Subject: Robotic lawn mower for small gardens

We build garden machines for a large manufacturer that sells them under its own name. It wants a robotic lawn mower for private lawns of up to 600 m², kept inside a boundary wire. We expect 30,000 a year. The price is renegotiated every year, always downwards, so this is a low-priced machine: cost comes straight after safety, and no bought part should tie us to one source.

It has to mow for an hour on a charge and climb 30% slopes. The cut should be at least 16 cm wide, and the owner sets its height by hand, without tools, from 25 to 50 mm or more. Lawns are bumpy, and we don't want them scalped. It will run into trees and garden chairs at full speed and must turn away undamaged.

It stays outdoors all season and should notice rain. IEC 60335-2-107 applies. The blades must stop within two seconds when someone presses stop or lifts the machine. Owners carry it in one hand and change the blades themselves.

Limits are 600 x 420 x 250 mm and 9 kg. It must take our 18 V, 2 Ah battery pack, 72 x 104 x 27 mm with three contacts on top. It must also dock at our charging station, which gives 21 V and 1.1 A through two sprung pins, 44 mm apart and 112 mm above the ground.

We have moulding, press and machine shops, a toolroom and an assembly line. Regular suppliers cover castings, extrusions, rubber, springs, fasteners, coating, motors and circuit boards.

**Design reasoning**

**What the lawn asks for**

At the 9 kg limit the mower weighs 88 N. On a 30% slope, 25 N of that pulls it back. Rolling drag on grass, taken as 0.15 of the load, adds 13 N, so the wheels must push with 38 N. The pack holds 18 V x 2 Ah = 36 Wh, so an hour's mowing allows a mean draw of 36 W. That budget governs the cutter.

**1. Three points on the ground**

Two driven wheels stand at the rear and one caster in front. A second caster would make four points on a stiff chassis, and on a bumpy lawn one drive wheel could lose its grip. It would also double the caster's parts.

The wheels are 190 mm over the lugs. A 230 mm wheel with the same 31 mm from tyre to roof would make the mower 261 mm high, over the limit.

The cutting disc sits between axle and caster, 155 mm ahead of the axle. The caster's stem follows 157 mm further on, so the wheel can swivel clear of the guard.

**2. Wheel drives that carry the mower**

- Thrust: 38 N x 0.095 m / 2 = 1.8 N m per wheel. A 36 mm brushless gearmotor gives 2.5 N m rated and 5 N m peak.
- Speed: 34 rpm gives 0.34 m/s.
- Load: a 6801 bearing in a separate mount takes the wheel's load close to the wheel. The shaft is weakest at its shoulder, where 12 mm steps down to 10 mm with two flats. With the whole 88 N on one wheel, 22 mm further out, it sees 88 x 22 / 83 = 23 MPa there.

Mounts are PA6-GF30, with a lip seal outside the bearing and an O-ring against the chassis.

**3. Small blades that give way**

A rigid bar would put the whole rotor's energy into a root or stone. Instead, three stainless blades swing on shoulder screws under a 150 mm disc. Flung out, they cut 180 mm. Each weighs about 2.5 g and can fold back to a radius of 78 mm.

At 3,500 rpm the tips run at 33 m/s. A 57 mm brushless motor drives the disc directly with 0.15 N m, or 55 W at full load. Heavy grass therefore shortens the run.

**4. Height by hand, with a head that floats**

A fixed motor would need a sliding spline turning at 3,500 rpm. I move the motor with the disc. A bell-shaped acetal screw closes over the motor and lifts a PA6 nut, from which the motor's cup hangs. With a 48 mm lead, the dial covers 20 to 60 mm in 300 degrees. Lifting the 12 N head takes 12 x 0.048 / 2π = 0.09 N m before friction. A lead this steep may creep, so the O-ring on the dial's journal also acts as a brake.

The head can rise 8 mm off the nut when the guard meets a hump. That push may come 108 mm ahead of the spindle. A plain guide 35 mm long would jam there at a friction of 35 / (2 x 108) = 0.16, which dirt soon reaches. Two 6 mm rods therefore run in ball bushings. They cost more, but they are a standard size.

**5. Grass in, fingers out**

The guard rides with the head, and its rim reaches 8 mm below the blades. At the front, ten tines leave gaps under 10 mm for the grass, and ramps on most of them lift the head over humps. The gap on the slant between the last tine and the rim is under 10 mm too. If the rim ended 3 mm sooner, it would be about 12 mm, and a finger fits through that. A plain wall faces the caster. An EPDM bellows closes the moving gap between head and chassis.

**6. A shell that feels the bump**

A front bumper with switches would miss a knock from the side. The whole shell stands on four rubber posts, and a magnet in it moves over two Hall sensors. At 8 kg and 0.34 m/s the energy is 0.46 J. Over the 7 mm of backward travel that is a mean of 66 N. Ribs on the chassis then stop the shell before it reaches the tyres.

**7. A dry box with a handle**

A PP-GF30 tub and an ASA lid enclose the wheel motors and boards, with a hollow silicone seal between them. A second wall round the tub shields the blades and forms a 100 mm wide grip at the tail, so nobody has to carry the mower by its loose shell. The battery enters from below under a screwed hatch. A mesh vent in the lid passes the air that the bellows moves.

**8. Stopping without software**

The red button works through a magnet, so it needs no wire through the lid. It clears a latch that blocks all three motor bridges and drops a relay. At rest, the relay brakes the blade motor through two resistors. When the nose is lifted, the caster drops 5 mm, its magnet leaves a sensor, and this clears the same latch. Dropping the relay alone wouldn't do: on the mower's back the caster slides in again, and the relay could close while the owner handles the blades. Only the start key sets the latch again.

**9. Docking**

Two nickel-plated brass contacts stand behind a funnel in the nose. Each offers a face 12 mm wide, from about 104 to 120 mm above the ground, centred on a station pin. Sealed studs take the current through the floor.

**Wiring**

The looms to the nose run through combs along the tub's sides. On each board every job has its own plug size; only the two wheel plugs are alike. The blade motor's leads have slack for the head's travel, and the console loom lets the lid rise 80 mm. Two coils on a board in the nose hear the boundary wire. Two stainless pins in a dish on the console sense rain when water bridges them.

**Making it at 30,000 a year**

- Outer shell, lid, dial and button: injection-moulded ASA, for sunlight. Silver trims: painted ABS.
- Tub, wheels, guard and motor cup: moulded PP-GF30. Side slides form the tub's motor collars. Tyres are TPE, moulded onto the wheels.
- Drafts are mostly 0.6 to 1 degree. Edges where mould halves shut on each other lean 3 degrees.
- Blades: stamped, hardened and ground. Caster pins: cold headed, the stem from cold-drawn 304. Disc hub: turned aluminium.
- Bellows, posts and rim seal: moulded rubber.
- Bought: motors, pack, bearings, ball bushings, shaft seals, connectors and screws, mostly in standard sizes.

**Assembly and service**

1. Build both wheel drives and screw them into the tub. Add charge contacts, caster and ball bushings.
2. Bring the motor cup in from below and press in the rods. Drop in screw and nut, then fit the cup ring.
3. Fit bellows, guard and disc from below, then the boards from above.
4. Build the lid with its console, lay the seal and screw the lid down. Fit dial and wheels.
5. Screw the shell parts together from below and press the shell onto its posts. Fit battery and hatch.

For new blades the owner turns the mower over and undoes three screws with a 3 mm hex key. An owner may forget thread locker, and a loose blade flies off. The blade screws therefore carry a locking patch, and every set of spare blades comes with new ones.

**Check against the brief**

| Target | Verdict |
|---|---|
| 600 x 420 x 250 mm | Met: about 532 x 364 x 221, over grip, hub caps and shoulders |
| 9 kg | Met: 8 kg |
| 600 m² | To be tested: 0.34 m/s x 0.18 m gives 220 m² an hour before overlap |
| One hour | To be tested: holds only at a mean of 36 W |
| 30% slope | Torque met, 1.8 of 2.5 N m; grip on wet grass to be tested |
| Cut 16 cm, 25 to 50 mm | Met: 18 cm, 20 to 60 mm |
| No scalping | To be tested: 8 mm of float, but hardly any ramp right behind the caster |
| Bumps | To be tested; the caster's stem sees an estimated 240 of 450 MPa |
| Blades stop in 2 s | Missed for a lift by the tail; otherwise to be tested, estimated 1.2 s |
| IEC 60335-2-107 | Missed until a lift by the tail stops the blades too; the rest to be tested |
| Rain, a season outdoors | Rain pins fitted; their response, sealing and ageing to be tested |
| One-hand carrying | To be tested: the grip is 100 mm wide but only about 25 mm deep |
| Blade change | Met: three screws, one hex key, and new screws with the blades |
| Pack and station | Nominal sizes match: 72.2 x 104.2 mm between the pack's ribs, contacts 44 mm apart and centred at 112 mm. Whether moulding tolerances leave the pack its 0.2 mm of play must be worked out; docking to be tested |
| Low cost, open sourcing | Open: parts, tools and assembly must be costed; the gearmotors and the DRV8313 and DRV8245 motor bridges need a second source |

Weak spots, all still open:

- The model that follows has no lift sensor at the rear wheels. A lift by the tail, where the grip is, may go unnoticed, and the blades may then run on even with the mower on its back. This must be solved before sale. A sensor must notice when the rear wheels are unloaded, and clear the latch; their drives sit rigidly in the tub and need some give for that. How much give, and where the sensor goes, has still to be worked out.
- A hump or dip that lets the caster drop 5 mm clears the latch as well, and the mower then waits for its owner. Trials on bumpy lawns must show how often that happens.
- A hard edge may hit the caster with an estimated 200 N. Its 8 mm stem then sees about 200 x 60 / 50 = 240 MPa, above the yield of soft 304. It is therefore headed from cold-drawn 304 that yields at 450 MPa or more, as A2-70 screws do, but the stem still needs a test.
- With the highest cut and full float, the head clears the lid by only 0.3 mm. Moulding tolerances can use that up, and the head would then strike the lid. Before release they must be added up, and the console raised or the float shortened to suit.

design.py (build123d, millimetres) builds the pieces and their assembly, and ends with product, the parts list, where each made piece names the folder of its shop programs. Its other words: bodies: what moves as one, the first standing still; joins: how the copies of a body hold; joints: a tree, each at 0 in the pose drawn; holds_by: the pair that keeps a setting, or hand, or load; lifted: off the floor for this move; stops: copies that meet at the end of a range; couples: gears, screws, belts and cables; rolls: how it runs on the floor; springs: their two ends; cables: drawn only; order: each copy with the way it comes from, and how far; show: about six seconds of the product at work; along: threaded on before the wire is fixed; slings: cloth or cord fast to two bodies; yearly: how many are made in a year; spec: the ratings, loads, sizes and flows of such a product; turn: leaves its place by turning; lead: screwed in along its way; drives: what moves each axis; tools: tool points with their payload. Part 1 of 3:

FILE: design.py
"""Robotic lawn mower for 600 m2: two driven wheels, a caster, and a floating three-blade disc under a sprung shell."""
import functools
import math

from build123d import *

# x runs forward and y to the left, from the ground under the middle of the rear axle. Outlines list their left half, rear to front.

WALL = 3.5
DRAFT = 1  # degrees, walls
RIB_DRAFT = 0.6  # degrees, ribs, bosses and bores
SHUT_OFF = 3  # degrees, edges along which the halves of a mould shut on each other
INSIDE_R, OUTSIDE_R = WALL / 2, 4  # where two walls meet
SEAM_GAP = 0.5
# Thread-forming screws: (pilot hole, clearance hole, boss)
ST35 = (2.8, 3.9, 8)
ST29 = (2.3, 3.3, 7)

# Skirt: the black frame of the shell, with the wheel arches and the charging mouth
SKIRT_Z = 105  # the level at which its outline is given
SKIRT_PLAN = [(-163, 95), (-110, 156), (280, 156), (360, 83)]
SKIRT_BLENDS = (25, 6, 40, 22)
SEAM = [(-175, 150), (-109, 150), (-52, 204), (53, 204), (85, 181), (143, 119), (280, 107), (375, 103)]  # its top, seen from the side
SKIRT_HEM = [(-175, 66), (-102, 52), (107, 48), (280, 62), (375, 66)]  # its lower edge
ARCH = [(-100, 150), (-49, 199), (53, 199), (104, 129)]  # below these corners its legs spread by SHUT_OFF
SKIRT_WINDOW = [(-146, 86), (-116, 116), (-72, 116), (-50, 75), (-10, 75), (10, 116), (108, 116), (122, 130), (262, 130), (349, 58)]
HOOD_SCREWS = [(185, 139, 148), (262, 139, 136), (336, 79, 124)]  # x, y, top of the tower
COVER_SCREWS = [(-36, 127, 204), (36, 127, 204), (-152, 22, 150)]  # x, y, seat
TOWER_D = 14
MOUTH = [(40, 126), (53, 101), (41, 70)]  # y, z
MOUTH_X = (351, 366)
SKIRT_RIBS = (155, 205, 240)
LINER_Y, LINER_Z = 119.5, 154  # inner wall of the wheel arch
# Side strips and the lip that continues them across the nose
STRIP_THICK = 2
STRIP_PLAN = [(100, 158.5), (281, 158.5), (364.5, 83)]
STRIP_HEM = [(100, 107), (275, 101), (345, 100), (375, 100.6)]
STRIP_X = (106, 363)
STRIP_END_Y = 76
STRIP_LEAN = 9

# Hood
HOOD_PLAN = [(60, 154), (281, 154), (364, 83)]  # at SKIRT_Z
HOOD_LEANS = (1.2, 5, 8)  # side, corner, nose
HOOD_CREASE = [(88, 153, 185), (281, 153, 152), (360, 82, 140)]
HOOD_RIDGE = [(100, 128, 197), (266, 90, 186), (298, 45, 183)]  # the edge of the trough that takes the top cover
HOOD_BLEND, CREASE_BLEND, HIP_BLEND = 32, 2.5, 70
TROUGH_Z = 174
HOOD_WINDOW = [(90, 84), (196, 76), (228, 41)]
SPINE_SCREWS = [(274, 18)]
HOOD_RIBS, HOOD_RIB_Z = (135, 205, 246), 156

# Top cover
ROOF_CROWN, ROOF_R = (-10, 214), 1500  # x, z of its highest line
SHOULDER = (65, 126, 221)  # front corner; the rear one mirrors it
SHOULDER_FALL = 0.16
ARCH_EDGE = (54, 153, 207)
ARCH_FORE, ARCH_AFT = (87, 153, 184), (-109, 153, 155)
TAIL = [(-160, 176), (-112, 211)]  # x, z
SPINE_EDGE = [(114, 97, 209), (251, 68, 191), (285, 36, 185)]
SPINE_FLANK = (180, 108, 189)
SPINE_FOOT = [(100, 125), (261, 88), (293, 42)]  # at TROUGH_Z
REAR_WELL = [(-62, 30), (-40, 70), (54, 70)]  # the console opening round the stop button
FRONT_WELL = [(30, 64), (200, 58), (232, 12)]  # and round the keys and the dial
WELL_LIP = [(-70, 196), (40, 196), (240, 183)]  # x, z of the opening's lower edge
COVER_RIBS, COVER_RIB_Z = (40, 85), 184
# Louvre trims
LOUVRE_X, LOUVRE_PITCH, LOUVRES = 156, 32, 4
LOUVRE_THICK = 2
LOUVRE_STEP = (0.12, 0.66, 0.72)  # shares of the way down the trim: the tips of the vents, and the two edges of each louvre's step
LOUVRE_SCREWS = [(166, 99), (230, 84)]

# Wheels
AXLE_Z = 95  # the radius over the lugs
WHEEL_Y, WHEEL_W = 130, 48  # inner face, width
TYRE_R, RIM_R = 87.5, 84
WEB_Z = 27
SPOKES, SPOKE_ANGLE, SPOKE_W = 5, 110, 20
LUGS, LUG_ANGLE, LUG_SPLIT = 24, 7.5, 28
HUB_R = 28
CAP_Z = 47
WHEEL_RINGS = (46, 60, 66)
CAP_CATCH, CAP_FINGERS = 9.6, 15  # depth of the catches, and the fingers that snap behind them
HUB_FACE, HUB_WASHER = 4, (10.5, 20, 2)  # the hub bears on a washer against the shaft's shoulder
SHAFT_D, SHAFT_FLATS = 10, 8

# Console
CONSOLE_Z, DECK_Z = 178, 186
DIAL_X, DIAL_D, DIAL_H, FLUTES = 155, 64, 17, 16
DIAL_Z = CONSOLE_Z + 1
DIAL_CAP_D = 55
DIAL_FLOOR, DIAL_NOTCH = (8, 10.5), 2  # underside and top; width of the index mark
FINGER_R, DIAL_FINGERS = 23, {90: 8, 270: 6}  # degrees: width. The dial cap fits one way only, with its gate in the index mark
BUTTON_PIVOT = (-32, 186)  # x, z
BUTTON_FOOT = [(19, 43), (77, 45)]  # from the pivot
BUTTON_TOP = [(24, 32), (60, 37)]
BUTTON_H = 30
BUTTON_LIP = 81.5
BUTTON_ARM = (28, 43.5)  # y
TRUNNION_Y, TRUNNION_D = 48.5, 5
BUTTON_SPRING, STOP_MAGNET = (49, 18), 65  # from the pivot
SPRING_D, SPRING_WIRE, SPRING_FREE = 10, 0.8, 41
BEZEL_PLAN, BEZEL_Z, BEZEL_THICK = [(-22, 14), (-41, 16), (-41, 60), (53, 60)], 191, 2.3  # its two rear wings
BEZEL_SCREWS = [(-19, 53), (44, 53)]
DECK_X, DECK_Y = (55, 108), 54
KEY_X, KEY_YS, KEY_D = 68, (-36, -12, 12, 36), 10
KEY_MAT, KEY_WEB, KEY_GAP, SWITCH_H = 1.5, 0.6, 0.25, 5
KEY_HOLE, KEY_LAND = 14, 2.5  # the free web's diameter, and the mat beyond it
DISPLAY_X, DISPLAY_SIZE = 91, (14, 44)
WINDOW_LAP, GATE_POCKET = 2.4, (1, 6)  # the window's rim; depth and width of the room for its gate
PANEL_THICK, PANEL_INSET = 0.5, 2
RAIN_PIN, RAIN_DISH = (-33, 4), (5, 9, 2)  # the dish: half length, half width, depth
RAIN_PIN_SECTION = [(0, -14), (1.2, -14), (1.5, -13.5), (1.5, 0), (2.6, 0), (2.6, 1.4), (2.1, 2), (0, 2)]
TICKS = 9  # one for each 5 mm of cutting height

# Rubber posts on which the shell floats
FRONT_POST, REAR_POST = (250, 45), (-30, 90)
POST_NECK, POST_FOOT, POST_BEAD = 15, 3, 2.5
POST_SPIGOT = (6.4, 2.5)  # diameter, height: the washer stops on it
BUMP_MAGNET = (280, 0, 152)
SHELL_TRAVEL = (7, 4, 5)  # back, forward and sideways, until a notch of the skirt meets a rib of the tub
BUMP_STOP = (164, 137, 3.4)  # that rib: x, y of its edge, thickness

# Tub and lid
TUB_PLAN, TUB_CORNER = [(-138, 84), (-114, 108), (232, 108), (330, 42)], 18
TUB_LEAN = 1.5
SUMP_Z, FLOOR_Z, RIM_Z, LID_Z = 64, 101, 131, 148
TUB_FLOOR = [(-160, SUMP_Z), (34, SUMP_Z), (46, FLOOR_Z), (350, FLOOR_Z)]
RIM_W, GROOVE = 14, (-0.5, 4, 3)  # the groove's inner side, outer side and depth
RIM_SEAL = (4, 4.2, 1)  # a hollow arch of 40 Shore A: width, free height, wall
OUTER_HEM = [(-170, 70), (-46, 70), (-42, RIM_Z - WALL), (42, RIM_Z - WALL), (47, 50), (222, 50), (322, RIM_Z - WALL), (360, RIM_Z - WALL)]  # lower edge of the second wall
GRIP = (-166, 50, 104)  # carrying grip: its back, half the width of its pocket, its lower edge
LID_SCREWS = [(-147.5, 58), (-60, 117.5), (45, 117.5), (135, 117.5), (222, 117.5), (309, 67.6)]
PLATEAU = [(-46, 58), (-38, 66), (190, 66), (218, 36)]
BAY_X, BAY_Y, BAY_Z = (-116, -38), 68, 96  # 16 of room for a finger at each end of the pack
PACK = (72, 104, 27)  # 5 cells 18650 and their protection board
PACK_SOCKET, PACK_SEAT, PAD = (-110, 0), 3, (20, 50, 3)
PACK_GUIDES, PACK_PLAY = (26, 36), 0.1  # ribs that centre the pack: x and y from its middle
HATCH_SCREW_OUT, HATCH_SCREW_PITCH = 14, 50  # from the bay, and along its short sides
HATCH_LAND, HATCH_SEAL = 2, (3.6, 6.7, 3)  # the seal's inner side, outer side and thickness
VENT_AT, VENT_D, MEMBRANE = (-88, 66), 22, (28, 0.3)  # over the buzzer; the air that the bellows moves goes in and out here
VENT_Z = LID_Z + 3  # its seat stands above the water that runs over the lid
CABLE_COMBS = [(70, 88), (142, 94), (215, 82)]

# Wheel drives: 36 mm planetary gearmotors on flanged mounts
MOUNT_Y, MOUNT_THICK, MOUNT_SCREW = 116, 3.5, 21
COLLAR_D = 40
GEARMOTOR_D, GEARMOTOR_L, GEARMOTOR_PCD = 36, 96, 31
WHEEL_BEARING = (12, 21, 5)  # 6801
BEARING_Z, WHEEL_SEAL_W = 2, 7
CRADLE_Y = 45

# Cutting head; its heights count from the underside of the blades
CUT, CUT_RANGE, FLOAT = 40, (20, 60), 8
CUT_CIRCLE = 180
BLADE, BLADE_HOLE, BLADE_PIVOT_R = (35, 18, 0.6), 6.3, 66
BLADE_BEVEL = 20
DISC_R, DISC_Z, DISC_SEAT = 75, 1.5, 9
HUB_D, HUB_H, HUB_PCD, HUB_PILOT, SPINDLE_D = 34, 9, 23, (14, 3), 8
SHOULDER_D, SPINDLE_SEAL, END_WASHER = 10, (18, 5), (4.3, 12, 1)  # an end screw draws the hub against the shaft's shoulder
DISC_TOP = 8
BLADE_SCREW_SECTION = [(0, -2.8), (4, -2.8), (4.75, -2), (4.75, 0), (3, 0), (3, DISC_Z), (2, DISC_Z), (2, DISC_TOP - 0.5), (1.5, DISC_TOP), (0, DISC_TOP)]
BLADE_SCREW_RELIEF = (2.9, 1.4)  # DIN 76 for M4: diameter, length
CLAMP_PLATE = (38, 13, 1.5)  # outside, hole, thickness
GUARD_Z, GUARD_R, GUARD_HEM = DISC_TOP + 2, 96.5, -8
GUARD_TOP = GUARD_Z + WALL
GUARD_SCREW_R, GUARD_SCREWS = 37, 6
TINES, TINE_PITCH, TINE_Y, TINE_REACH = 5, 12, 18, 28  # on each side of the guard's comb; their gaps are under 10
CUP_R, CUP_Z, CUP_FLOOR, CUP_RING = 46, (GUARD_TOP + 1.2, 100), 25, 2.8
MOTOR_D, MOTOR_L, MOTOR_PCD = 57, 52, 38
KEY_R, KEY_SIZE, KEY_H = 49.5, 7.6, 12  # the cup's screw bosses; the height of these and of the nut
CUP_KEYS, NUT_KEYS = (0, 130, 230), (50, 155, 310)  # degrees; uneven, so that ring and nut fit one way only
LEAD_SLOT = 11
# The head runs on two rods in linear ball bushings LMH6LUU, which a push at the guard's rim cannot jam
ROD_Y, ROD_D, ROD_L, ROD_SEAT, EAR_W = 56, 6, 90, 3, 10.4
ROD_Z = CUP_Z[0] + 0.5
ROD_SLOT = 0.8  # the ring's second seat is a slot, so much longer than wide: it takes up the scatter of the rods' distance
BUSHING, BUSHING_FLANGE, BUSHING_PITCH = (12, 35), (28, 18, 5), 20  # outside, length; long, wide, thick; its two screws
OVERRUN = 0.5  # past each end of the head's travel
BUSHING_TOP = CUT_RANGE[0] + ROD_Z + ROD_L - ROD_SEAT - OVERRUN
HEAD_OPENING = 54.5
BELLOWS_R, BELLOWS_FLANGE, BELLOWS_BRIM = (63.5, 79), 1.5, 2  # the lower flange and the upper one
BELLOWS_LEGS, BELLOWS_WALL = 9, 2.4  # the wall is measured along the radius; stretched by 20 the bellows pulls with 3.4 N, and the head weighs 12
CLAMP_SCREW_R, CLAMP_SCREWS, CLAMP_THICK = 89.5, 8, 4.2
# Height screw: six starts, 300 degrees for the whole stroke
LEAD, STARTS, THREAD_R, THREAD_DEPTH, THREAD_CREST = 48, 6, 33.5, 2, 2.8
SCREW_Z, NUT_RIDGE = (108, 173.5), 36  # degrees of each ridge in the nut
JOURNAL_D, SPINDLE_HEX = 28, 10  # an O-ring 28 x 2 seals the journal, and its drag keeps the setting
DIAL_SWING = 360 * (CUT_RANGE[1] - CUT) / LEAD
DIAL_STOP = 180 - DIAL_SWING  # degrees that the lug and its stop each take

# Caster
CASTER_X, TRAIL, CASTER_R, CASTER_W = 312, 20, 35, 28
CASTER_DROP = 5
CASTER_ROOM = TRAIL + CASTER_R + 5.5  # the guard keeps this far from the stem
FORK_Z, FORK_GAP, FORK_TOP = 73, 31, 91
STEM_D, AXLE_D = 8, 6
STEM_CLIP, AXLE_CLIP = (7, 14, 0.9), (5, 11, 0.7)  # DIN 6799: groove, outside, thickness
AXLE_GRIP = FORK_GAP + 8.1
CASTER_TOWER = (FORK_TOP + 1, 116)
TOWER_RIBS, TOWER_RIB_THICK = (0, 145, 180, 215), 2.6  # degrees; above and below the tub's floor, they take the knock when the caster meets an edge
STEM_GROOVE = CASTER_TOWER[1] + 1 + CASTER_DROP
STEM_TOP = STEM_GROOVE + 3.5
STEM_CAP, STEM_CAP_GRIP = (16, 19, 20), 5  # bore, outside, length

# Charge contacts
CONTACT_AT, CONTACT_W, CONTACT_THICK = (319, 22), 12, 1  # at the stud; the station's sprung pins press on them
CONTACT_PEG, CONTACT_TAIL, CONTACT_BEND, CONTACT_LEG = -8, -15, (16, 4, 80), 16  # bend: x, radius, degrees
STUD, STUD_SEAL = (3, 12), (6.6, 1.2)  # an M3 stud takes the current through the floor; the recess for its O-ring 3 x 1.5
M3_WASHER, M3_NUT, RING_TERMINAL = 0.5, 2.4, (0.8, 15)  # thicknesses; the terminal's length

# Boards: outline, underside, screws
BOARD = 1.6
MAIN_BOARD, MAIN_Z, MAIN_SCREWS = [(-103, 96), (-17, 96), (-17, 19), (-15, 17), (20, 17)], 108, [(-97, 48), (-46, 58), (15, 12)]  # its tongue lies between the gearmotors
FRONT_BOARD, FRONT_Z, FRONT_SCREWS = [(262, 68), (276, 68), (318, 38)], 132, [(294, 38)]
DISPLAY_BOARD, DISPLAY_Z, DISPLAY_SCREWS = [(26, 46), (103, 46)], 170.4, [(33, 30), (86, 40)]
# JST connectors, header and plug together: pins, pitch, depth, height when mated. Each job has a size of its own, so no lead fits a wrong socket.
CONNECTORS = {**{f"XH{n}": (n, 2.5, 5.75, 9.8) for n in (2, 5, 7, 8, 9)}, "XH9 side": (9, 2.5, 14, 6.1), **{f"VH{n}": (n, 3.96, 8.5, 16.5) for n in (3, 4)}}
BATTERY_PLUG, BLADE_PLUG, HALL_PLUG, WHEEL_PLUG, SENSOR_PLUG, CONSOLE_PLUG, CHARGE_PLUG = (-95, 0), (4, 2), (-31, 86), (-31, 36), (-31, 63), (-31, -63), (-66, -69)
FRONT_PLUG, DISPLAY_PLUG, RAIN_PLUG = (268, 20), (42, -14), (42, 16)


# Shapes that several pieces use
def slope(degrees):
    return math.tan(math.radians(degrees))


def polar(r, degrees, centre=(0, 0)):
    return centre[0] + r * math.cos(math.radians(degrees)), centre[1] + r * math.sin(math.radians(degrees))


def pairs(points):
    """Each point and its mirror image on the right side."""
    return [(p[0], side * p[1], *p[2:]) for p in points for side in (1, -1)]


def both(half):
    """The whole outline, counter-clockwise, from its left half."""
    return [(x, -y) for x, y in half] + list(half)[::-1]


def level(line, x):
    """The height of a broken line at x."""
    (x0, z0), (x1, z1) = next((s for s in zip(line, line[1:]) if x <= s[1][0]), line[-2:])
    return z0 + (z1 - z0) * (x - x0) / (x1 - x0)


def grown(points, by):
    """A counter-clockwise polygon with its sides moved outward."""
    corners = [Vector(p) for p in points]
    normals = [(b - a).normalized().cross(Vector(0, 0, 1)) for a, b in zip(corners, corners[1:] + corners[:1])]
    return [tuple(p + (m + n) * (by / (1 + m.dot(n))))[:2] for p, m, n in zip(corners, normals[-1:] + normals, normals)]


def outline(points, by=0, radius=0):
    """A polygon, moved outward by `by`, with round corners that stay concentric."""
    corners = [Vector(p) for p in grown(points, by)]
    radii = radius if isinstance(radius, (list, tuple)) else [radius] * len(corners)
    arcs = []
    for a, b, c, r in zip(corners[-1:] + corners, corners, corners[1:] + corners[:1], radii):
        back, on = (a - b).normalized(), (c - b).normalized()
        r = r and r + (by if on.cross(back).Z > 0 else -by)
        half = math.radians(back.get_angle(on) / 2)
        reach = r / math.tan(half)
        arcs.append((b + back * reach, r and b + (back + on).normalized() * (r / math.sin(half) - r), b + on * reach))
    edges = []
    for (start, middle, end), following in zip(arcs, arcs[1:] + arcs[:1]):
        edges += [Edge.make_three_point_arc(start, middle, end)] if isinstance(middle, Vector) else []
        edges.append(Edge.make_line(end, following[0]))
    return Wire(edges)


def block(points, z0, z1, by=0, lean=DRAFT, radius=0, on=Plane.XY):
    """An outline drawn from z0 to z1; its sides lean in on the way."""
    steps = (z0, by), (z1, by - abs(z1 - z0) * slope(lean))
    return Solid.make_loft([outline(points, b, radius).moved(on.offset(z).location) for z, b in steps], ruled=True)


def oblong(x0, x1, y0, y1):
    return [(x0, y0), (x1, y0), (x1, y1), (x0, y1)]


def peg(at, z0, z1, d, lean=RIB_DRAFT, on=Plane.XY):
    """A boss or a cored hole, d across at z0 and drafted toward z1."""
    base = Plane(on.from_local_coords((at[0], at[1], z0)), x_dir=on.x_dir, z_dir=on.z_dir * math.copysign(1, z1 - z0))
    h = abs(z1 - z0)
    return Solid.make_cone(d / 2, d / 2 - h * slope(lean), h, base) if lean else Solid.make_cylinder(d / 2, h, base)


def bore(at, z0, z1, d, on=Plane.XY):
    return peg(at, z0, z1, d, 0, on)


def rib(a, b, z0, z1, thick=2, on=Plane.XY):
    """A drafted rib from a to b, with its root at z0."""
    a, b = Vector(a[:2]), Vector(b[:2])
    side = (b - a).normalized().cross(Vector(0, 0, thick / 2))
    return block([tuple(p)[:2] for p in (a + side, b + side, b - side, a - side)], z0, z1, lean=RIB_DRAFT, on=on)


def turned(profile):
    """A section (r, z) revolved about z."""
    return Solid.revolve(Face(Wire.make_polygon([(r, 0, z) for r, z in profile])), 360, Axis.Z)


def across(points, y0=-200, y1=200):
    """A side view (x, z) drawn through the width."""
    return Solid.extrude(Face(Wire.make_polygon([(x, y0, z) for x, z in points])), (0, y1 - y0, 0))


def under(line, by=0):
    """All that lies below a side view's broken line, or `by` above it."""
    return across(grown([(line[0][0], -20), (line[-1][0], -20), *line[::-1]], by))


def facet(a, b, c):
    """The plane through three corners, facing up."""
    normal = (Vector(b) - Vector(a)).cross(Vector(c) - Vector(a))
    return Plane(a, z_dir=normal if normal.Z > 0 else -normal)


def side_wall(a, b, z, lean):
    """The plane over the stretch a to b of a left half outline, leaning in as it rises."""
    out = Vector(0, 0, 1).cross(Vector(b[:2]) - Vector(a[:2])).normalized()
    return Plane((a[0], a[1], z), z_dir=out + Vector(0, 0, slope(lean)))


def walls(half, z, leans):
    """Rear wall, side walls and front wall of an outline."""
    line = [(half[0][0], 0), *half, (half[-1][0], 0)]
    return [side_wall(a, b, z, lean) for a, b, lean in zip(line, line[1:], leans)]


def lying(plane, edge):
    return all(abs(plane.to_local_coords(Vector(p.X, abs(p.Y), p.Z)).Z) < 0.01 or abs(plane.to_local_coords(Vector(p.X, -abs(p.Y), p.Z)).Z) < 0.01 for p in (edge @ 0, edge @ 0.5, edge @ 1))


def faceted(planes, inset=0, blends=(), z=(30, 240)):
    """The body inside these planes and their mirror images. blends: (plane, plane, radius) for the edges that are rounded."""
    body = Solid.make_box(600, 400, z[1] - z[0], Plane((-200, -200, z[0])))
    planes = [p.offset(-inset) for p in planes]
    for p in planes:
        for side in (1, -1) if abs(p.z_dir.Y) > 1e-6 else (1,):
            body = body.split(Plane((p.origin.X, side * p.origin.Y, p.origin.Z), z_dir=(p.z_dir.X, side * p.z_dir.Y, p.z_dir.Z)), Keep.BOTTOM)
    for i, j, radius in blends:
        body = body.fillet(radius - inset, [e for e in body.edges() if lying(planes[i], e) and lying(planes[j], e)])
    return body


def ridges(body, where, inside=False):
    """The outside edges, or the inside corners, whose middle passes where(x, |y|, z)."""
    sides, found = {}, []
    for face in body.faces():
        for edge in face.edges():
            sides.setdefault(edge, []).append(face)
    for edge, faces in sides.items():
        p = edge @ 0.5
        if len(faces) == 2 and where(p.X, abs(p.Y), p.Z):
            a, b = (f.normal_at(p) for f in faces)
            if a.get_angle(b) > 15 and body.is_inside(p + (a - b).normalized() * 0.3) == inside:
                found.append(edge)
    return found


def valleys(body, *levels):
    """The inside corners that run at these heights."""
    return ridges(body, lambda x, y, z: any(abs(z - h) < 0.01 for h in levels), True)


def crowned(body, radius):
    """The body with its top edge rounded."""
    return body.fillet(radius, body.edges().group_by(Axis.Z)[-1])


def nearest(sketch, *points):
    """The corners of a sketch that lie at these points."""
    return [sketch.vertices().sort_by_distance(p)[0] for p in points]


def flipped(shape):
    return shape.mirror(Plane.XZ)


def around(shape, count, start=0):
    """Copies evenly spaced about z."""
    return [shape.rotate(Axis.Z, start + 360 * k / count) for k in range(count)]


def ring(r, z0, z1, thick=2):
    """A drafted ring rib with its root at z0."""
    less = abs(z1 - z0) * slope(RIB_DRAFT)
    return turned([(r - thick / 2, z0), (r + thick / 2, z0), (r + thick / 2 - less, z1), (r - thick / 2 + less, z1)])


def ring_piece(r, z0, z1, thick, degrees):
    """So many degrees of a ring rib, about +x."""
    return ring(r, z0, z1, thick) & block([(0, 0), polar(2 * r, -degrees / 2), polar(2 * r, degrees / 2)], z0, z1, lean=RIB_DRAFT)


# The shell
@functools.cache
def skirt_walls(inset=0):
    return faceted(walls(SKIRT_PLAN, SKIRT_Z, [DRAFT] * 5), inset, [(k, k + 1, r) for k, r in enumerate(SKIRT_BLENDS)])


@functools.cache
def skirt_body(inset=0):
    return skirt_walls(inset) & under(SEAM, -inset)


def skirt_hollow():
    """Its shelf bends in radii, and meets the walls in one."""
    shelf = under(SEAM, -WALL)
    bends = shelf.edges().filter_by(Axis.Y).filter_by(lambda e: SEAM[0][0] + 10 < e.center().X < SEAM[6][0] - 10)
    hollow = skirt_walls(WALL) & shelf.fillet(2 * WALL, bends)
    return hollow.fillet(INSIDE_R, ridges(hollow, lambda x, y, z: z > SKIRT_HEM[0][1]))


@functools.cache
def skirt_outside():
    """Its top edge is rounded where the strips cover it."""
    return skirt_body().fillet(STRIP_THICK / 2, ridges(skirt_body(), lambda x, y, z: x > SEAM[5][0] + 1 and z > STRIP_HEM[-1][1] and (y > STRIP_END_Y or x > SKIRT_PLAN[-1][0] - 1)))


def strip_top():
    return [(x, level(SEAM[5:], x) + STRIP_THICK) for x in (STRIP_X[0] - 10, SEAM[6][0], SEAM[7][0])]


@functools.cache
def strip_body():
    """The bright chamfer round the front of the skirt."""
    planes = walls(STRIP_PLAN, level(SEAM, STRIP_PLAN[1][0]) + STRIP_THICK, [0] + [STRIP_LEAN] * 3)
    top = strip_top()
    planes[1] = facet((STRIP_X[0], STRIP_PLAN[0][1] - 1, level(top, STRIP_X[0])), (*STRIP_PLAN[1], top[1][1]), (STRIP_X[0], STRIP_PLAN[0][1] + 2, STRIP_HEM[0][1]))
    return (faceted(planes, 0, [(1, 2, SKIRT_BLENDS[2]), (2, 3, SKIRT_BLENDS[3])], z=(90, 130)) & under(top)) - under(STRIP_HEM)


def mouth(x0, x1, by, lean):
    """The six-sided charging mouth, drawn along x."""
    return block([*MOUTH[::-1], *((-y, z) for y, z in MOUTH)], x0, x1, by, lean, 7, Plane.YZ)


def arch_opening(by=0, reach=170):
    feet = [(x + math.copysign((z - 20) * slope(SHUT_OFF), x), 20) for x, z in (ARCH[0], ARCH[-1])]
    points = [*feet, *ARCH[::-1]]
    return [block(points, side * 140, side * reach, by, 0, [0, 0, 10, 8, 8, 10], Plane.XZ) for side in (1, -1)]


def grip_opening(by=0, reach=175):
    """The notch in the tail through which a hand takes the tub's grip."""
    half, top = GRIP[1] + WALL + SHELL_TRAVEL[2] + 2, RIM_Z + 5
    foot = half + (top - 20) * slope(SHUT_OFF)
    return block([(-foot, 20), (foot, 20), (half, top), (-half, top)], -150, -reach, by, 0, [0, 0, 8, 8], Plane.YZ)


def make_skirt():
    towers, wells = pairs(HOOD_SCREWS), pairs([REAR_POST])
    top = SEAM[2][1]
    (x, y, thick), (back, forward, sideways) = BUMP_STOP, SHELL_TRAVEL
    notch = block(oblong(x - thick / 2 - forward, x + thick / 2 + back, y - 12, y + sideways), level(SEAM, x) - WALL - 2, RIM_Z, lean=-RIB_DRAFT)
    with BuildPart() as skirt:
        add(skirt_outside())
        add(strip_body() & block(oblong(340, 380, -STRIP_END_Y, STRIP_END_Y), 95, 110, lean=0) - block(oblong(330, 357.5, -90, 90), 90, 112, lean=0))  # lip across the nose
        # Charging mouth: a short funnel for the station's tongue. Below the shelf it ends at the wall, so the caster swivels past it during a bump.
        add(mouth(*MOUTH_X, 0.6, 2))
        add(skirt_hollow(), mode=Mode.SUBTRACT)
        add(block(both(SKIRT_WINDOW), top + 5, 95, radius=6) & under(SEAM, 1), mode=Mode.SUBTRACT)
        add([under(SKIRT_HEM), *arch_opening(), grip_opening()], mode=Mode.SUBTRACT)
        add([notch, flipped(notch)], mode=Mode.SUBTRACT)  # they limit the shell's travel
        add(mouth(MOUTH_X[1] + 2, SKIRT_WINDOW[-1][0] - 5, -2.6, 3), mode=Mode.SUBTRACT)
        add([rib((-104, y), (108, y), top, LINER_Z, 2.6) & under(SEAM, -1) for y in (LINER_Y, -LINER_Y)])
        add([rib((x, y - 6), (x, y + 6), level(SEAM, x) - 2, SKIRT_HEM[-1][1] + 4, 2.2) for x in SKIRT_RIBS for y in (148, -148)])
        # Towers that carry the hood
        add([peg(t, t[2], 100, TOWER_D - 1, -DRAFT) - under(SEAM, -1) for t in towers])
        add([peg(t, t[2] - WALL, 95, TOWER_D - 6, -DRAFT) for t in towers], mode=Mode.SUBTRACT)
        add([bore(t, t[2] - 4, t[2] + 1, ST35[1]) for t in towers + pairs(COVER_SCREWS)], mode=Mode.SUBTRACT)
        # Wells for the rear posts
        add([peg(w, top - 1, TROUGH_Z - WALL, 25) for w in wells])
        fillet(valleys(skirt.part, top - WALL), WALL / 4)  # roots of the wells and of the arches' inner walls
        add([peg(w, top + 1, TROUGH_Z, 19.5) for w in wells] + [bore(w, TROUGH_Z - 4, TROUGH_Z + 1, POST_NECK) for w in wells], mode=Mode.SUBTRACT)
    return skirt.part


def strip_plan(points):
    """Its ends lean, since the mould shuts beside them."""
    return block(points, STRIP_HEM[2][1] - 1, 130, lean=SHUT_OFF)


def make_left_strip():
    tabs = HOOD_SCREWS[:2]
    plan = [(STRIP_X[0], 147), (276, 147), (354, STRIP_END_Y + SEAM_GAP), (375, STRIP_END_Y + SEAM_GAP), (375, 170), (STRIP_X[0], 170)]
    with BuildPart() as strip:
        add(strip_plan(plan))
        add([bore(t, 95, 130, TOWER_D + 7) for t in tabs])  # eyes round the skirt's towers
        add(strip_body(), mode=Mode.INTERSECT)
        add([skirt_outside(), *(bore(t, 95, 130, TOWER_D + 0.6) for t in tabs)], mode=Mode.SUBTRACT)
        add(bore(HOOD_SCREWS[2], 95, 130, TOWER_D + 0.6), mode=Mode.SUBTRACT)
    return strip.part


def make_right_strip():
    with BuildPart() as strip:
        add(make_left_strip())
        mirror(about=Plane.XZ, mode=Mode.REPLACE)
    return strip.part


def hood_joint():
    """The plane in which hood and top cover meet; it faces forward."""
    return side_wall(HOOD_CREASE[0], HOOD_RIDGE[0], HOOD_CREASE[0][2], SHUT_OFF)


@functools.cache
def hood_dome(inset=0):
    rear, corner, nose = HOOD_CREASE
    sides = faceted(walls(HOOD_PLAN, SKIRT_Z, (0, *HOOD_LEANS)), inset, [(1, 2, HOOD_BLEND + 8), (2, 3, HOOD_BLEND - 10)], z=(95, 215))
    tops = [facet(rear, corner, HOOD_RIDGE[1]), facet(corner, nose, HOOD_RIDGE[1]), facet(nose, (nose[0], 0, nose[2]), HOOD_RIDGE[2])]
    roof = faceted([*tops, Plane((0, 0, 210 + inset))], inset, [(0, 1, HIP_BLEND), (1, 2, HIP_BLEND)], z=(90, 240))
    dome = sides & roof
    crease = [e for e in dome.edges() if e.bounding_box().min.Z > 130 and sum(abs(f.normal_at().Z) < 0.3 and f.normal_at().X > -0.5 for f in dome.faces() if e in f.edges()) == 1 and e.center().X > HOOD_PLAN[0][0] + 10]
    return dome.fillet(INSIDE_R if inset else CREASE_BLEND, crease)


@functools.cache
def trough(outset=0):
    a, b, c = HOOD_RIDGE
    planes = [side_wall(a, b, b[2], -2), side_wall(b, c, c[2], -30), side_wall(c, (c[0], 0), c[2], -25)]
    body = faceted(planes, -outset, [(0, 1, 6), (1, 2, 6)], z=(TROUGH_Z - outset, 230))
    return body.fillet(INSIDE_R + outset, [e for e in body.edges().group_by(Axis.Z)[0] if e.center().X > 0])


@functools.cache
def hood_core():
    """All that lies inside the middle of the hood's wall."""
    return hood_dome(WALL / 2) - trough(WALL / 2)


def hood_hem():
    """The hood stands on the strips, and behind them a seam's width over the skirt."""
    return [(x, z + (STRIP_THICK if x >= SEAM[5][0] else SEAM_GAP)) for x, z in SEAM]


def hood_notch(by=0, reach=375):
    (y0, z0), (y1, z1), _ = MOUTH
    return block([(y1 + 3, z1 - 6), (y0, z0), (-y0, z0), (-y1 - 3, z1 - 6)], 345, reach, 1 + by, 0, [0, 7, 7, 0], Plane.YZ)


def make_hood():
    bosses = pairs(HOOD_SCREWS)
    floor = TROUGH_Z - WALL
    with BuildPart() as hood:
        add(hood_dome() - trough())
        hollow = hood_dome(WALL) - trough(WALL)
        add(hollow.fillet(1, ridges(hollow, lambda x, y, z: z > TROUGH_Z and y < HOOD_RIDGE[0][1])), mode=Mode.SUBTRACT)  # a small radius under the ridge, where a full one would sink
        add([under(hood_hem()), faceted([hood_joint()], -SEAM_GAP), hood_notch()], mode=Mode.SUBTRACT)
        add(block(both(HOOD_WINDOW), TROUGH_Z + 1, floor - 1, radius=8), mode=Mode.SUBTRACT)
        # Ribs, screw bosses and the seat of the bump magnet
        add([rib((x, y - 35), (x, y + 35), 200, HOOD_RIB_Z, 2.3) & hood_core() for x in HOOD_RIBS for y in (122, -122)])
        add([peg(b, b[2], 190, ST35[2] - 1, -RIB_DRAFT) & hood_dome(WALL / 2) for b in bosses])
        add([bore(b, b[2], 190, ST35[0]) & hood_dome(WALL) for b in bosses], mode=Mode.SUBTRACT)
        add(peg(BUMP_MAGNET, floor + 1, BUMP_MAGNET[2], 14.5))
        add([peg(BUMP_MAGNET, BUMP_MAGNET[2] + 4, floor, 8.6), bore(BUMP_MAGNET, BUMP_MAGNET[2], BUMP_MAGNET[2] + 5, 10.1)], mode=Mode.SUBTRACT)
        holes = [(p, ST29[1]) for p in pairs(SPINE_SCREWS + LOUVRE_SCREWS)] + [(p, POST_NECK) for p in pairs([FRONT_POST])]
        add([bore(p, floor - 1, TROUGH_Z + 1, d) for p, d in holes], mode=Mode.SUBTRACT)
    return hood.part


def flank():
    """The slope of the top cover that carries a louvre trim."""
    return facet(*SPINE_EDGE[:2], SPINE_FLANK)


def on_flank(x, down):
    """The place at x that lies this share of the way from the louvre trim's upper edge to its lower one."""
    upper, lower = (level([(px, py + by) for px, py, _ in edge[:2]], x) for edge, by in ((SPINE_EDGE, 1.5), (HOOD_RIDGE, -1.2)))
    return x, upper + down * (lower - upper)


def louvre_tips():
    return [LOUVRE_X + k * LOUVRE_PITCH for k in range(LOUVRES)]


def vents():
    """A wedge-shaped opening between each two louvres, and a sunk facet ahead of the last."""
    *between, last = louvre_tips()
    tip, _, step = LOUVRE_STEP
    facet_room = block([on_flank(last - 1.5, tip + 0.08), on_flank(last + 1.5, step + 0.1), on_flank(last - 11, step + 0.1)], 195, 180, radius=0.6) - faceted([flank()], 0.8, z=(160, 240))
    return [block([on_flank(x + 1, tip - 0.08), on_flank(x - 0.5, step), on_flank(x - 9, step)], 210, 180, lean=RIB_DRAFT, radius=0.6) for x in between] + [facet_room]


@functools.cache
def cover_body(inset=0):
    x, y, z = SHOULDER
    ax, ay, az = ARCH_EDGE
    # The roof is an arc; the shoulders rise out of it over the wheels
    barrel = Solid.make_cylinder(ROOF_R - inset, 400, Plane((ROOF_CROWN[0], -200, ROOF_CROWN[1] - ROOF_R), x_dir=(0, 0, -1), z_dir=(0, 1, 0)))
    shoulder = Solid.make_box(400, 150, 100, Plane((-200, 30, 140)))
    for at, fall in ((x, 0), (x, SHOULDER_FALL), (-x, -SHOULDER_FALL)):
        shoulder = shoulder.split(Plane((at, y, z), z_dir=(fall, -SHOULDER_FALL, 1)).offset(-inset), Keep.BOTTOM)
    roof = (barrel & Solid.make_box(600, 400, 100, Plane((-200, -200, 130)))).fuse(shoulder, flipped(shoulder))
    tail_plan = [(px + 1.5, py - 2) for px, py in SKIRT_PLAN[:2]]
    rear = [side_wall((0, ay), (1, ay), az, DRAFT), facet(SHOULDER, ARCH_EDGE, (-ax, ay, az)), facet(SHOULDER, ARCH_EDGE, ARCH_FORE), facet((-x, y, z), (-ax, ay, az), ARCH_AFT),
            *walls(tail_plan, SEAM[0][1], (3, 3)), facet(*((px, py, pz) for (px, pz), py in zip((*TAIL, TAIL[0]), (0, 0, 50)))), hood_joint().offset(inset), Plane((0, 0, z))]
    haunches = faceted(rear, inset, [(4, 5, 25)] + [(1, 2, 14), (1, 3, 14), (1, 8, 8)] * (not inset), z=(135, 240))
    (fx, fy), (gx, gy), (hx, hy) = SPINE_FOOT
    _, corner, tip = SPINE_EDGE
    front = [flank(), side_wall((fx, fy), (gx, gy), TROUGH_Z, DRAFT), facet(corner, tip, (hx, hy, TROUGH_Z)), facet(tip, (tip[0], 0, tip[2]), (hx, hy, TROUGH_Z)), Plane((80 - 2 * inset, 0, 0), z_dir=(-1, 0, 0))]
    spine = faceted(front, inset, [(0, 1, INSIDE_R + WALL)] * (inset == WALL), z=(TROUGH_Z - inset, 240))
    return haunches.fuse(spine) & roof


@functools.cache
def console_well(outset=0):
    rear = faceted(walls(REAR_WELL, ROOF_CROWN[1], (-45, -40, -28, -20)), -outset, [(0, 1, 25), (1, 2, 15)], z=(170, 230))
    a, b, c = FRONT_WELL
    tops = [(a[0], a[1], 213), (b[0], b[1], 199), (c[0], c[1], 194)]
    planes = [Plane((a[0], 0, 0), z_dir=(-1, 0, 0)), facet(*tops[:2], (b[0], b[1] - 6, 187)).reverse(), facet(*tops[1:], (b[0], b[1] - 7, 187)).reverse(), side_wall(c, (c[0], 0), 194, -25)]
    return rear.fuse(faceted(planes, -outset, [(1, 2, 4), (2, 3, 10)], z=(170, 230)))


def make_top_cover():
    bosses = [(b, ST35) for b in pairs(COVER_SCREWS)] + [((*b, TROUGH_Z), ST29) for b in pairs(SPINE_SCREWS)]
    with BuildPart() as cover:
        add(cover_body() - console_well())
        fillet(ridges(cover.part, lambda x, y, z: x < TAIL[1][0] + 7 and z > ARCH_AFT[2] + 1 and y < 140), 4)  # tail
        fillet(ridges(cover.part, lambda x, y, z: y > ARCH_EDGE[1] - 1 and z > TROUGH_Z), 2)  # arches
        fillet(ridges(cover.part, lambda x, y, z: x > SPINE_FOOT[1][0] and z > TROUGH_Z + 4), 1.5)  # tip
        fillet(ridges(cover.part, lambda x, y, z: -63 < x < 235 and y < 71 and z > 193 and abs(x - REAR_WELL[2][0]) > 1), 2)  # console opening
        hollow = cover_body(WALL) - console_well(WALL)
        hollow = hollow.fillet(INSIDE_R, ridges(hollow, lambda x, y, z: x < TAIL[1][0] + 2 and z > SEAM[0][1] + 1))  # inside the tail
        hollow = hollow.fillet(INSIDE_R, ridges(hollow, lambda x, y, z: y > ARCH_EDGE[1] - WALL - 1 and z > TROUGH_Z))  # the arches
        hollow = hollow.fillet(INSIDE_R, ridges(hollow, lambda x, y, z: -70 < x < 240 and y < 76 and z > 190 and abs(x - REAR_WELL[2][0]) > 5))  # round the console opening
        hollow = hollow.fillet(INSIDE_R, ridges(hollow, lambda x, y, z: SHOULDER[0] < abs(x) < 110 and 88 < y < SHOULDER[1] and z > 206 or x > SPINE_EDGE[1][0] and z > TROUGH_Z + 6))  # and under the shoulders and the tip
        add(hollow, mode=Mode.SUBTRACT)
        add([under(SEAM) - console_well(WALL + 1), console_well(WALL + 2) & under(WELL_LIP)], mode=Mode.SUBTRACT)
        add([v for vent in vents() for v in (vent, flipped(vent))], mode=Mode.SUBTRACT)
        # Ribs, screw bosses, and holes for those of the louvre trims
        add([rib((SEAM[0][0], y), (-80, y), 215, COVER_RIB_Z, 2.2) & cover_body(WALL / 2) for _, y in pairs([(0, y) for y in COVER_RIBS])])
        add([peg(b, b[2], 225, size[2] - 1, -RIB_DRAFT) & cover_body(WALL / 2) for b, size in bosses])
        add([bore(b, b[2], 225, size[0]) & cover_body(WALL) for b, size in bosses], mode=Mode.SUBTRACT)
        add([peg(p, 210, 180, ST29[2] + 1.4) for p in pairs(LOUVRE_SCREWS)], mode=Mode.SUBTRACT)
    return cover.part


def make_left_louvre():
    tips, (tip, knee, step) = louvre_tips(), LOUVRE_STEP
    heel = lambda x: [on_flank(x - 5, 1), on_flank(x - 5, step), on_flank(x - 1, knee)]  # the stepped rear edge of the louvre ahead of x
    notches = [p for x in tips[-2::-1] for p in (*heel(x), on_flank(x, tip), on_flank(x - 12, 1))]
    rear = tips[0] - LOUVRE_PITCH
    edge = [on_flank(rear, 0), on_flank(tips[-1] - 1, 0), on_flank(tips[-1] - 14, 1), *notches, *heel(rear)]
    slab = lambda high: faceted([flank().offset(high)], z=(160, 240))
    with BuildPart() as trim:
        add(block(edge, 170, 220, lean=0) & slab(LOUVRE_THICK))
        # A raised pad on each louvre
        add([block([on_flank(x - 28, tip), on_flank(x - 6, tip), on_flank(x - 13, knee), on_flank(x - 29, knee)], 170, 220, lean=0) & slab(LOUVRE_THICK + 0.6) for x in tips])
        add(slab(0), mode=Mode.SUBTRACT)
        add([peg(p, TROUGH_Z, 215, ST29[2] - 0.6, -RIB_DRAFT) & slab(1) for p in LOUVRE_SCREWS])
        add([peg(p, TROUGH_Z, 215, ST29[0] + 0.1) & slab(0) for p in LOUVRE_SCREWS], mode=Mode.SUBTRACT)
    return trim.part


def make_right_louvre():
    with BuildPart() as trim:
        add(make_left_louvre())
        mirror(about=Plane.XZ, mode=Mode.REPLACE)
    return trim.part


# The wheels: z is the axle and points outward from the inner face
def rim_radius(z):
    return RIM_R + (WHEEL_W / 2 - z) * slope(RIB_DRAFT)


def rim_keys():
    """Ribs that key the tyre to the rim."""
    return around(block(oblong(RIM_R - 1, RIM_R + 1.3, -2, 2), 0, WHEEL_W - 6, lean=RIB_DRAFT), LUGS // 2, LUG_ANGLE)


def flatted(z0, z1, play=0):
    """The wheel shaft with its two flats."""
    return bore((0, 0), z0, z1, SHAFT_D + play) & block(oblong(-9, 9, -(SHAFT_FLATS + play) / 2, (SHAFT_FLATS + play) / 2), z0, z1, lean=0)


def catch_windows():
    return around(block(oblong(HUB_R - 7, HUB_R - 2.5, -3.5, 3.5), CAP_Z - CAP_CATCH, WEB_Z - 1, lean=-SHUT_OFF), SPOKES, SPOKE_ANGLE)


def make_wheel():
    web = WEB_Z + WALL
    inner, ledge = RIM_R - 3.7, CAP_Z - CAP_CATCH
    with BuildPart() as wheel:
        with BuildSketch(Plane.XZ) as section:
            Polygon((0, HUB_FACE), (8.2, HUB_FACE), (8.5, WEB_Z), (inner, WEB_Z), (inner + 0.4, 0), (rim_radius(0), 0), (rim_radius(WHEEL_W), WHEEL_W), (inner + 0.9, WHEEL_W), (inner + 0.3, WHEEL_W - 1), (inner, web),
                    (HUB_R + 0.3, web), (HUB_R, CAP_Z), (HUB_R - 2.6, CAP_Z), (HUB_R - 2.9, web), (0, web), align=None)
            fillet(nearest(section, (8.5, WEB_Z), (inner, WEB_Z)), INSIDE_R)
        revolve(axis=Axis.Z)
        # Five channel spokes: a hollow bar with a rib along each edge
        half = SPOKE_W / 2
        bar = [(HUB_R - 2, -half), (inner + 1.5, 1.5 - half), (inner + 1.5, half - 1.5), (HUB_R - 2, half)]
        hub_room = bore((0, 0), web, WHEEL_W, 2 * HUB_R - 2)
        channel = block(oblong(HUB_R + 0.6, inner - 0.4, 4.6 - half, half - 4.6), CAP_Z, web + 9)
        spoke = block(bar, web - 1, CAP_Z - 0.5) - channel.fillet(1, channel.edges().group_by(Axis.Z)[0]) - hub_room
        add(around(spoke, SPOKES, SPOKE_ANGLE))
        fillet(valleys(wheel.part, web), 1.2)
        add([ring(r, web - 1, web + 4, 2.4) for r in WHEEL_RINGS] + rim_keys())
        add(around(crowned(block(oblong(HUB_R + 0.6, inner - 0.4, 4.4 - half, half - 4.4), WEB_Z - 1, web + 6), 1.5), SPOKES, SPOKE_ANGLE), mode=Mode.SUBTRACT)
        add(around(rib((7, 0), (inner + 2, 0), WEB_Z + 1, 5, 2.4), SPOKES, SPOKE_ANGLE + 180 / SPOKES))
        # Catches for the cap, each over a window through which the mould reaches it
        catch = turned([(HUB_R - 3.5, ledge), (HUB_R - 2, ledge), (HUB_R - 2, ledge + 3), (HUB_R - 2.8, ledge + 3), (HUB_R - 3.5, ledge + 1.2)]) & block(oblong(0, HUB_R, -3, 3), ledge, CAP_Z)
        add(around(catch, SPOKES, SPOKE_ANGLE))
        add(catch_windows(), mode=Mode.SUBTRACT)
        add([flatted(0, web + 1, 0.1), turned([(0, HUB_FACE), (SHAFT_D / 2 + 0.35, HUB_FACE), (SHAFT_D / 2 - 1.65, HUB_FACE + 2), (0, HUB_FACE + 2)])], mode=Mode.SUBTRACT)
    return wheel.part


def lug(z_end):
    """A tread lug, drafted from the parting to its end."""
    return block([(TYRE_R - 2, -2.7), (AXLE_Z, -1.5), (AXLE_Z, 1.5), (TYRE_R - 2, 2.7)], LUG_SPLIT, z_end)


def make_tyre():
    with BuildPart() as tyre:
        with BuildSketch(Plane.XZ):
            Polygon((rim_radius(0), 0), (TYRE_R - 0.3, 0), (TYRE_R + 0.3, LUG_SPLIT), (TYRE_R - 0.1, WHEEL_W - 1), (TYRE_R - 1, WHEEL_W), (rim_radius(WHEEL_W), WHEEL_W), align=None)
        revolve(axis=Axis.Z)
        # Outer lugs, short and long in turn, and a staggered inner row
        add(around(lug(WHEEL_W - 1.5), LUGS, LUG_ANGLE) + around(lug(LUG_SPLIT - 13), LUGS // 2, LUG_ANGLE) + around(lug(0.5), LUGS, LUG_ANGLE + 180 / LUGS))
        add(rim_keys(), mode=Mode.SUBTRACT)
    return tyre.part


def cap_barb():
    """The outside of the hub cap's fingers (r, z), from the tip up."""
    skirt = HUB_R - 3.6
    return [(skirt - 0.4, -CAP_CATCH - 3.4), (skirt + 0.6, -CAP_CATCH - 1), (skirt + 0.6, -CAP_CATCH - 0.5), (skirt - 0.1, 0.2 - CAP_CATCH), (skirt, 0)]


def make_hub_cap():
    """Its fingers give 0.5 behind the wheel's catches: about 30 N on, 60 N off."""
    (_, tip), *_, (skirt, _) = cap_barb()
    with BuildPart() as cap:
        with BuildSketch(Plane.XZ):
            Polygon((0, 1), (12, 1), (14, 2.4), (22.5, 2.4), (skirt - 1.5, 0), (skirt - 1.3, tip), *cap_barb(), (HUB_R, 0), (HUB_R - 0.3, 2.2), (HUB_R - 4, 4.8), (14.5, 5), (12.5, 3.2), (0, 3.6), align=None)
        revolve(axis=Axis.Z)
        add(around(block(oblong(skirt - 3, skirt + 2, -1, 1), 0, tip - 1, lean=-RIB_DRAFT), CAP_FINGERS), mode=Mode.SUBTRACT)
        add(block(oblong(-3.5, 3.5, skirt + 0.6, HUB_R + 1), 0, 1.2), mode=Mode.SUBTRACT)
    return cap.part


# The console
def spindle_key(z0, z1, by):
    """The height screw's hexagon; one corner is cut off, so that the dial fits one way only."""
    corners = [polar(SPINDLE_HEX / math.sqrt(3), 60 * k) for k in range(6)]
    cut = lambda x, y: ((x + corners[0][0]) / 2, y / 2)
    return block([cut(*corners[1]), *corners[1:], cut(*corners[5])], z0, z1, by, 0.5)


def make_dial():
    r = DIAL_D / 2
    seat = DIAL_CAP_D / 2
    low, high = DIAL_FLOOR
    with BuildPart() as dial:
        with BuildSketch(Plane.XZ) as section:
            Polygon((0, low), (seat + 0.4, low), (seat + 0.6, 0), (r + 0.2, 0), (r - 0.1, DIAL_H - 2), (r - 1.8, DIAL_H - 0.4), (seat + 0.1, DIAL_H - 0.2), (seat + 0.1, DIAL_H - 2), (seat - 1.2, DIAL_H - 2), (seat - 1.3, high), (0, high), align=None)
            fillet(nearest(section, (seat, low), (seat, high)), (high - low) / 2)
        revolve(axis=Axis.Z)
        # Windows that take the cap's fingers and drain the dial
        add([block(oblong(FINGER_R - 3.2, FINGER_R + 0.1, -wide / 2 - 0.2, wide / 2 + 0.2), low, high, lean=-RIB_DRAFT).rotate(Axis.Z, a) for a, wide in DIAL_FINGERS.items()], mode=Mode.SUBTRACT)
        add(around(peg((r + 2.6, 0), DIAL_H, -1, 8.6), FLUTES, 180 / FLUTES), mode=Mode.SUBTRACT)
        # Hub with a hexagon socket, thrust ring, and the box lug that meets the lid's stop
        add([peg((0, 0), 9, 2, 16.5), ring(JOURNAL_D / 2 + 2.5, 9, 2, 3)])
        fillet(ridges(dial.part, lambda x, y, z: abs(z - low) < 0.01 and math.hypot(x, y) < FINGER_R - 4, True), (high - low) / 2)
        add(around(rib((7, 0), (JOURNAL_D / 2 + 2, 0), 9, 2), 6, 30))
        pocket = ring_piece(26.5, 0, low, 8, DIAL_STOP - 12)
        add((ring_piece(24.7, 9, 0, 8.4, DIAL_STOP) - crowned(pocket, 0.8)).rotate(Axis.Z, 180))
        add([spindle_key(1, low, 0.1), bore((0, 0), 7, 11, ST35[1])], mode=Mode.SUBTRACT)
        add(block(oblong(-r - 1, 2 - seat, -DIAL_NOTCH / 2, DIAL_NOTCH / 2), DIAL_H, DIAL_H - 2.8), mode=Mode.SUBTRACT)  # index mark, through which the cap is prised off
    return dial.part

def make_dial_cap():
    """Two fingers hook 0.4 under the dial's floor: about 15 N on, 30 N off."""
    r, out, hook = DIAL_CAP_D / 2, FINGER_R, DIAL_FLOOR[0] - DIAL_H + 2
    section = [(out - 1.4, 0.5), (out - 1.2, hook - 2.6), (out - 0.4, hook - 2.6), (out + 0.5, hook - 0.8), (out + 0.5, hook - 0.4), (out, hook + 0.1), (out, 0.5)]
    with BuildPart() as cap:
        with BuildSketch(Plane.XZ):
            with BuildLine():
                Polyline((r, 1.8), (r, 0), (r - 3.5, 0), (0, 0.8), (0, 2.8))
                RadiusArc((0, 2.8), (r, 1.8), 380)
            make_face()
        revolve(axis=Axis.Z)
        add([(across(section) & block(oblong(0, r, -wide / 2, wide / 2), 1, hook - 3, lean=RIB_DRAFT)).rotate(Axis.Z, a) for a, wide in DIAL_FINGERS.items()])
    return cap.part


def button_body(inset=0):
    (x0, y0), (x1, y1) = BUTTON_FOOT
    (u0, _), (u1, v1) = BUTTON_TOP
    h = BUTTON_H
    planes = [facet((x0, 0, 0), (x0, 1, 0), (u0, 0, h)), facet((x0, y0, 0), (x1, y1, 0), (u1, v1, h)), facet((x1 - 7, y1, 0), (x1, y1 - 9, 0), (u1 - 2, v1 + 0.5, h)), facet((x1, 0, 0), (x1, 1, 0), (u1, 0, h)), Plane((0, 0, h))]
    body = faceted(planes, inset, [(0, 1, 5)], z=(-inset, 40))
    return crowned(body, 1.2 if inset else 1.5)


def make_stop_button():
    """Its origin lies on the pivot, which two arms set well behind the top: 6 N trip it at the front edge, 15 N at the rear one."""
    (inner, outer), heel = BUTTON_ARM, BUTTON_FOOT[0][0]
    arm = [block(oblong(0, heel + 3, inner, outer), 0, TRUNNION_D / 2 - 0.1), bore((0, 0), -inner, -TRUNNION_Y, TRUNNION_D, Plane.XZ)]
    keel = rib((0, outer - 1.15), (heel + 20, outer - 1.15), 0, -4, 2.2) & across([(0, 0), (0, -2), (heel, -4), (heel + 20, 0)])
    with BuildPart() as button:
        add([button_body(), *arm, *map(flipped, arm)])
        add(block(oblong(BUTTON_FOOT[1][0] - 3, BUTTON_LIP, -25, 25), 0, BEZEL_Z - BEZEL_THICK - BUTTON_PIVOT[1] - 0.1))
        add(button_body(2.5), mode=Mode.SUBTRACT)
        add([keel, flipped(keel)])
        add([peg(p, BUTTON_H - 2, BUTTON_H - 8, 7.6) for p in pairs([BUTTON_SPRING])])
        add([peg(p, BUTTON_H - 8, BUTTON_H - 2.5, 4) for p in pairs([BUTTON_SPRING])], mode=Mode.SUBTRACT)
        add(peg((STOP_MAGNET, 0), 0, BUTTON_H, 9.2, -RIB_DRAFT) & button_body(1))
        add([bore((STOP_MAGNET, 0), 0, 3, 6.1), peg((STOP_MAGNET, 0), 2, BUTTON_H, 4.6) & button_body(2.5)], mode=Mode.SUBTRACT)
    return button.part


def make_bezel():
    """It frames the stop button and holds its trunnions down."""
    px = BUTTON_PIVOT[0]
    (x0, y0), (x1, y1) = BUTTON_FOOT
    top = BEZEL_Z - BEZEL_THICK
    with BuildPart() as bezel:
        add(block(both(BEZEL_PLAN), CONSOLE_Z, BEZEL_Z, lean=3, radius=6))
        fillet(bezel.edges().group_by(Axis.Z)[-1], 2)
        add(crowned(block(both(BEZEL_PLAN), CONSOLE_Z, top, -2, 3, 6), 1), mode=Mode.SUBTRACT)
        add([peg(p, top + 1, CONSOLE_Z, 10.4) for p in pairs(BEZEL_SCREWS)])
        add([peg(p, BEZEL_Z, CONSOLE_Z + 3, 6.4) for p in pairs(BEZEL_SCREWS)] + [bore(p, CONSOLE_Z, BEZEL_Z, ST29[1]) for p in pairs(BEZEL_SCREWS)], mode=Mode.SUBTRACT)
        add(block(both([(px + x0, y0 - 0.1), (px + x1 - 8, y1 - 0.2), (px + x1 - 0.5, y1 - 9)]), top - 1, BEZEL_Z + 1, 0.4, 0, 3), mode=Mode.SUBTRACT)
    return bezel.part


def make_key_panel():
    with BuildPart() as panel:
        with BuildSketch():
            with Locations((sum(DECK_X) / 2, 0)):
                RectangleRounded(DECK_X[1] - DECK_X[0] - 2 * PANEL_INSET, 2 * (DECK_Y - PANEL_INSET), 4)
            with Locations([(KEY_X, y) for y in KEY_YS]):
                Circle(KEY_HOLE / 2, mode=Mode.SUBTRACT)
            with Locations((DISPLAY_X, 0)):
                RectangleRounded(*DISPLAY_SIZE, 2, mode=Mode.SUBTRACT)
        extrude(amount=PANEL_THICK)
    return panel.part


def display_opening(z0, z1, by):
    return block(oblong(DISPLAY_X - DISPLAY_SIZE[0] / 2, DISPLAY_X + DISPLAY_SIZE[0] / 2, -DISPLAY_SIZE[1] / 2, DISPLAY_SIZE[1] / 2), z0, z1, by, 0, 2)


def make_display_window():
    with BuildPart() as window:
        add(display_opening(0, 1.5, WINDOW_LAP))
    return window.part


def key_mat(z0, z1, by, lean):
    half = KEY_HOLE / 2 + KEY_LAND
    return block(oblong(KEY_X - half, KEY_X + half, KEY_YS[0] - half, KEY_YS[-1] + half), z0, z1, by, lean, 3)


def make_keypad():
    """Four keys on free webs, in a mat that is bonded into a recess of the deck, under the key panel: a finger presses the mat onto its seat. z = 0 is the top of the deck."""
    plunger = DISPLAY_Z + BOARD + SWITCH_H + KEY_GAP - DECK_Z
    keys, web = [(KEY_X, y) for y in KEY_YS], (KEY_HOLE - KEY_D) / 2
    with BuildPart() as keypad:
        add(key_mat(0, -KEY_MAT, 0, DRAFT))
        add([peg(k, 0, 2, KEY_D, 2) for k in keys] + [peg(k, 0, plunger, 4, 2) for k in keys])
        fillet(keypad.edges().group_by(Axis.Z)[-1], 1)
        with Locations(keys):
            add(ring((KEY_D + web) / 2, -KEY_MAT, -KEY_WEB, web), mode=Mode.SUBTRACT)
    return keypad.part


def make_rain_pin():
    with BuildPart() as pin:
        with BuildSketch(Plane.XZ):
            Polygon(*RAIN_PIN_SECTION, align=None)
        revolve(axis=Axis.Z)
    return pin.part


# The chassis
def make_shell_post():
    """A rubber post: screwed to the lid through its bore, buttoned into the shell."""
    neck, hole, top = POST_NECK / 2, POST_SPIGOT[0] / 2, TROUGH_Z - LID_Z
    with BuildPart() as post:
        with BuildSketch(Plane.XZ):
            Polygon((hole, 0), (neck + 3, 0), (neck + 3, 2.5), (neck, 5), (neck, top - 8), (neck + 2.5, top - 5.5), (neck + 2.5, top - WALL), (neck - 0.1, top - WALL), (neck - 0.1, top), (neck + POST_BEAD, top), (neck + POST_BEAD, top + 2), (neck - 1, top + 8),
                    (5.1, top + 8), (4.8, POST_FOOT), (hole, POST_FOOT), align=None)
        revolve(axis=Axis.Z)
    return post.part


def tub_outline(z0, z1, by, lean=DRAFT):
    return block(both(TUB_PLAN), z0, z1, by, lean, TUB_CORNER)


def fold_radius(inset):
    """The radius of a fold, at this depth in the wall."""
    return OUTSIDE_R + (INSIDE_R - OUTSIDE_R) * inset / WALL


@functools.cache
def tub_body(inset=0):
    body = tub_outline(RIM_Z + inset, SUMP_Z - 5, inset * (slope(TUB_LEAN) - 1), TUB_LEAN) - under(TUB_FLOOR, inset)
    for (x, _), radius in zip(TUB_FLOOR[1:3], (WALL + 5 - inset, INSIDE_R + inset)):  # the step in the floor
        body = body.fillet(radius, body.edges().filter_by(Axis.Y).filter_by(lambda e: abs(e.center().X - x) < 4))
    return body.fillet(fold_radius(inset), ridges(body, lambda x, y, z: z < FLOOR_Z + inset + 1))


def side_plane(side):
    """Looks outward along the rear axle."""
    return Plane((0, 0, AXLE_Z), x_dir=(1, 0, 0), z_dir=(0, side, 0))


def mount_screws():
    return [(sx * MOUNT_SCREW, sy * MOUNT_SCREW) for sx in (1, -1) for sy in (1, -1)]


def spindle_circle(r, count, start):
    return [polar(r, start + 360 * k / count, (DIAL_X, 0)) for k in range(count)]


def clamp_screws():
    return spindle_circle(CLAMP_SCREW_R, CLAMP_SCREWS, 180 / CLAMP_SCREWS)


def bushing_screws():
    return pairs([(DIAL_X + side * BUSHING_PITCH / 2, ROD_Y) for side in (1, -1)])


def bay(z0, z1, by):
    return block(oblong(*BAY_X, -BAY_Y, BAY_Y), z0, z1, by, TUB_LEAN, 4)
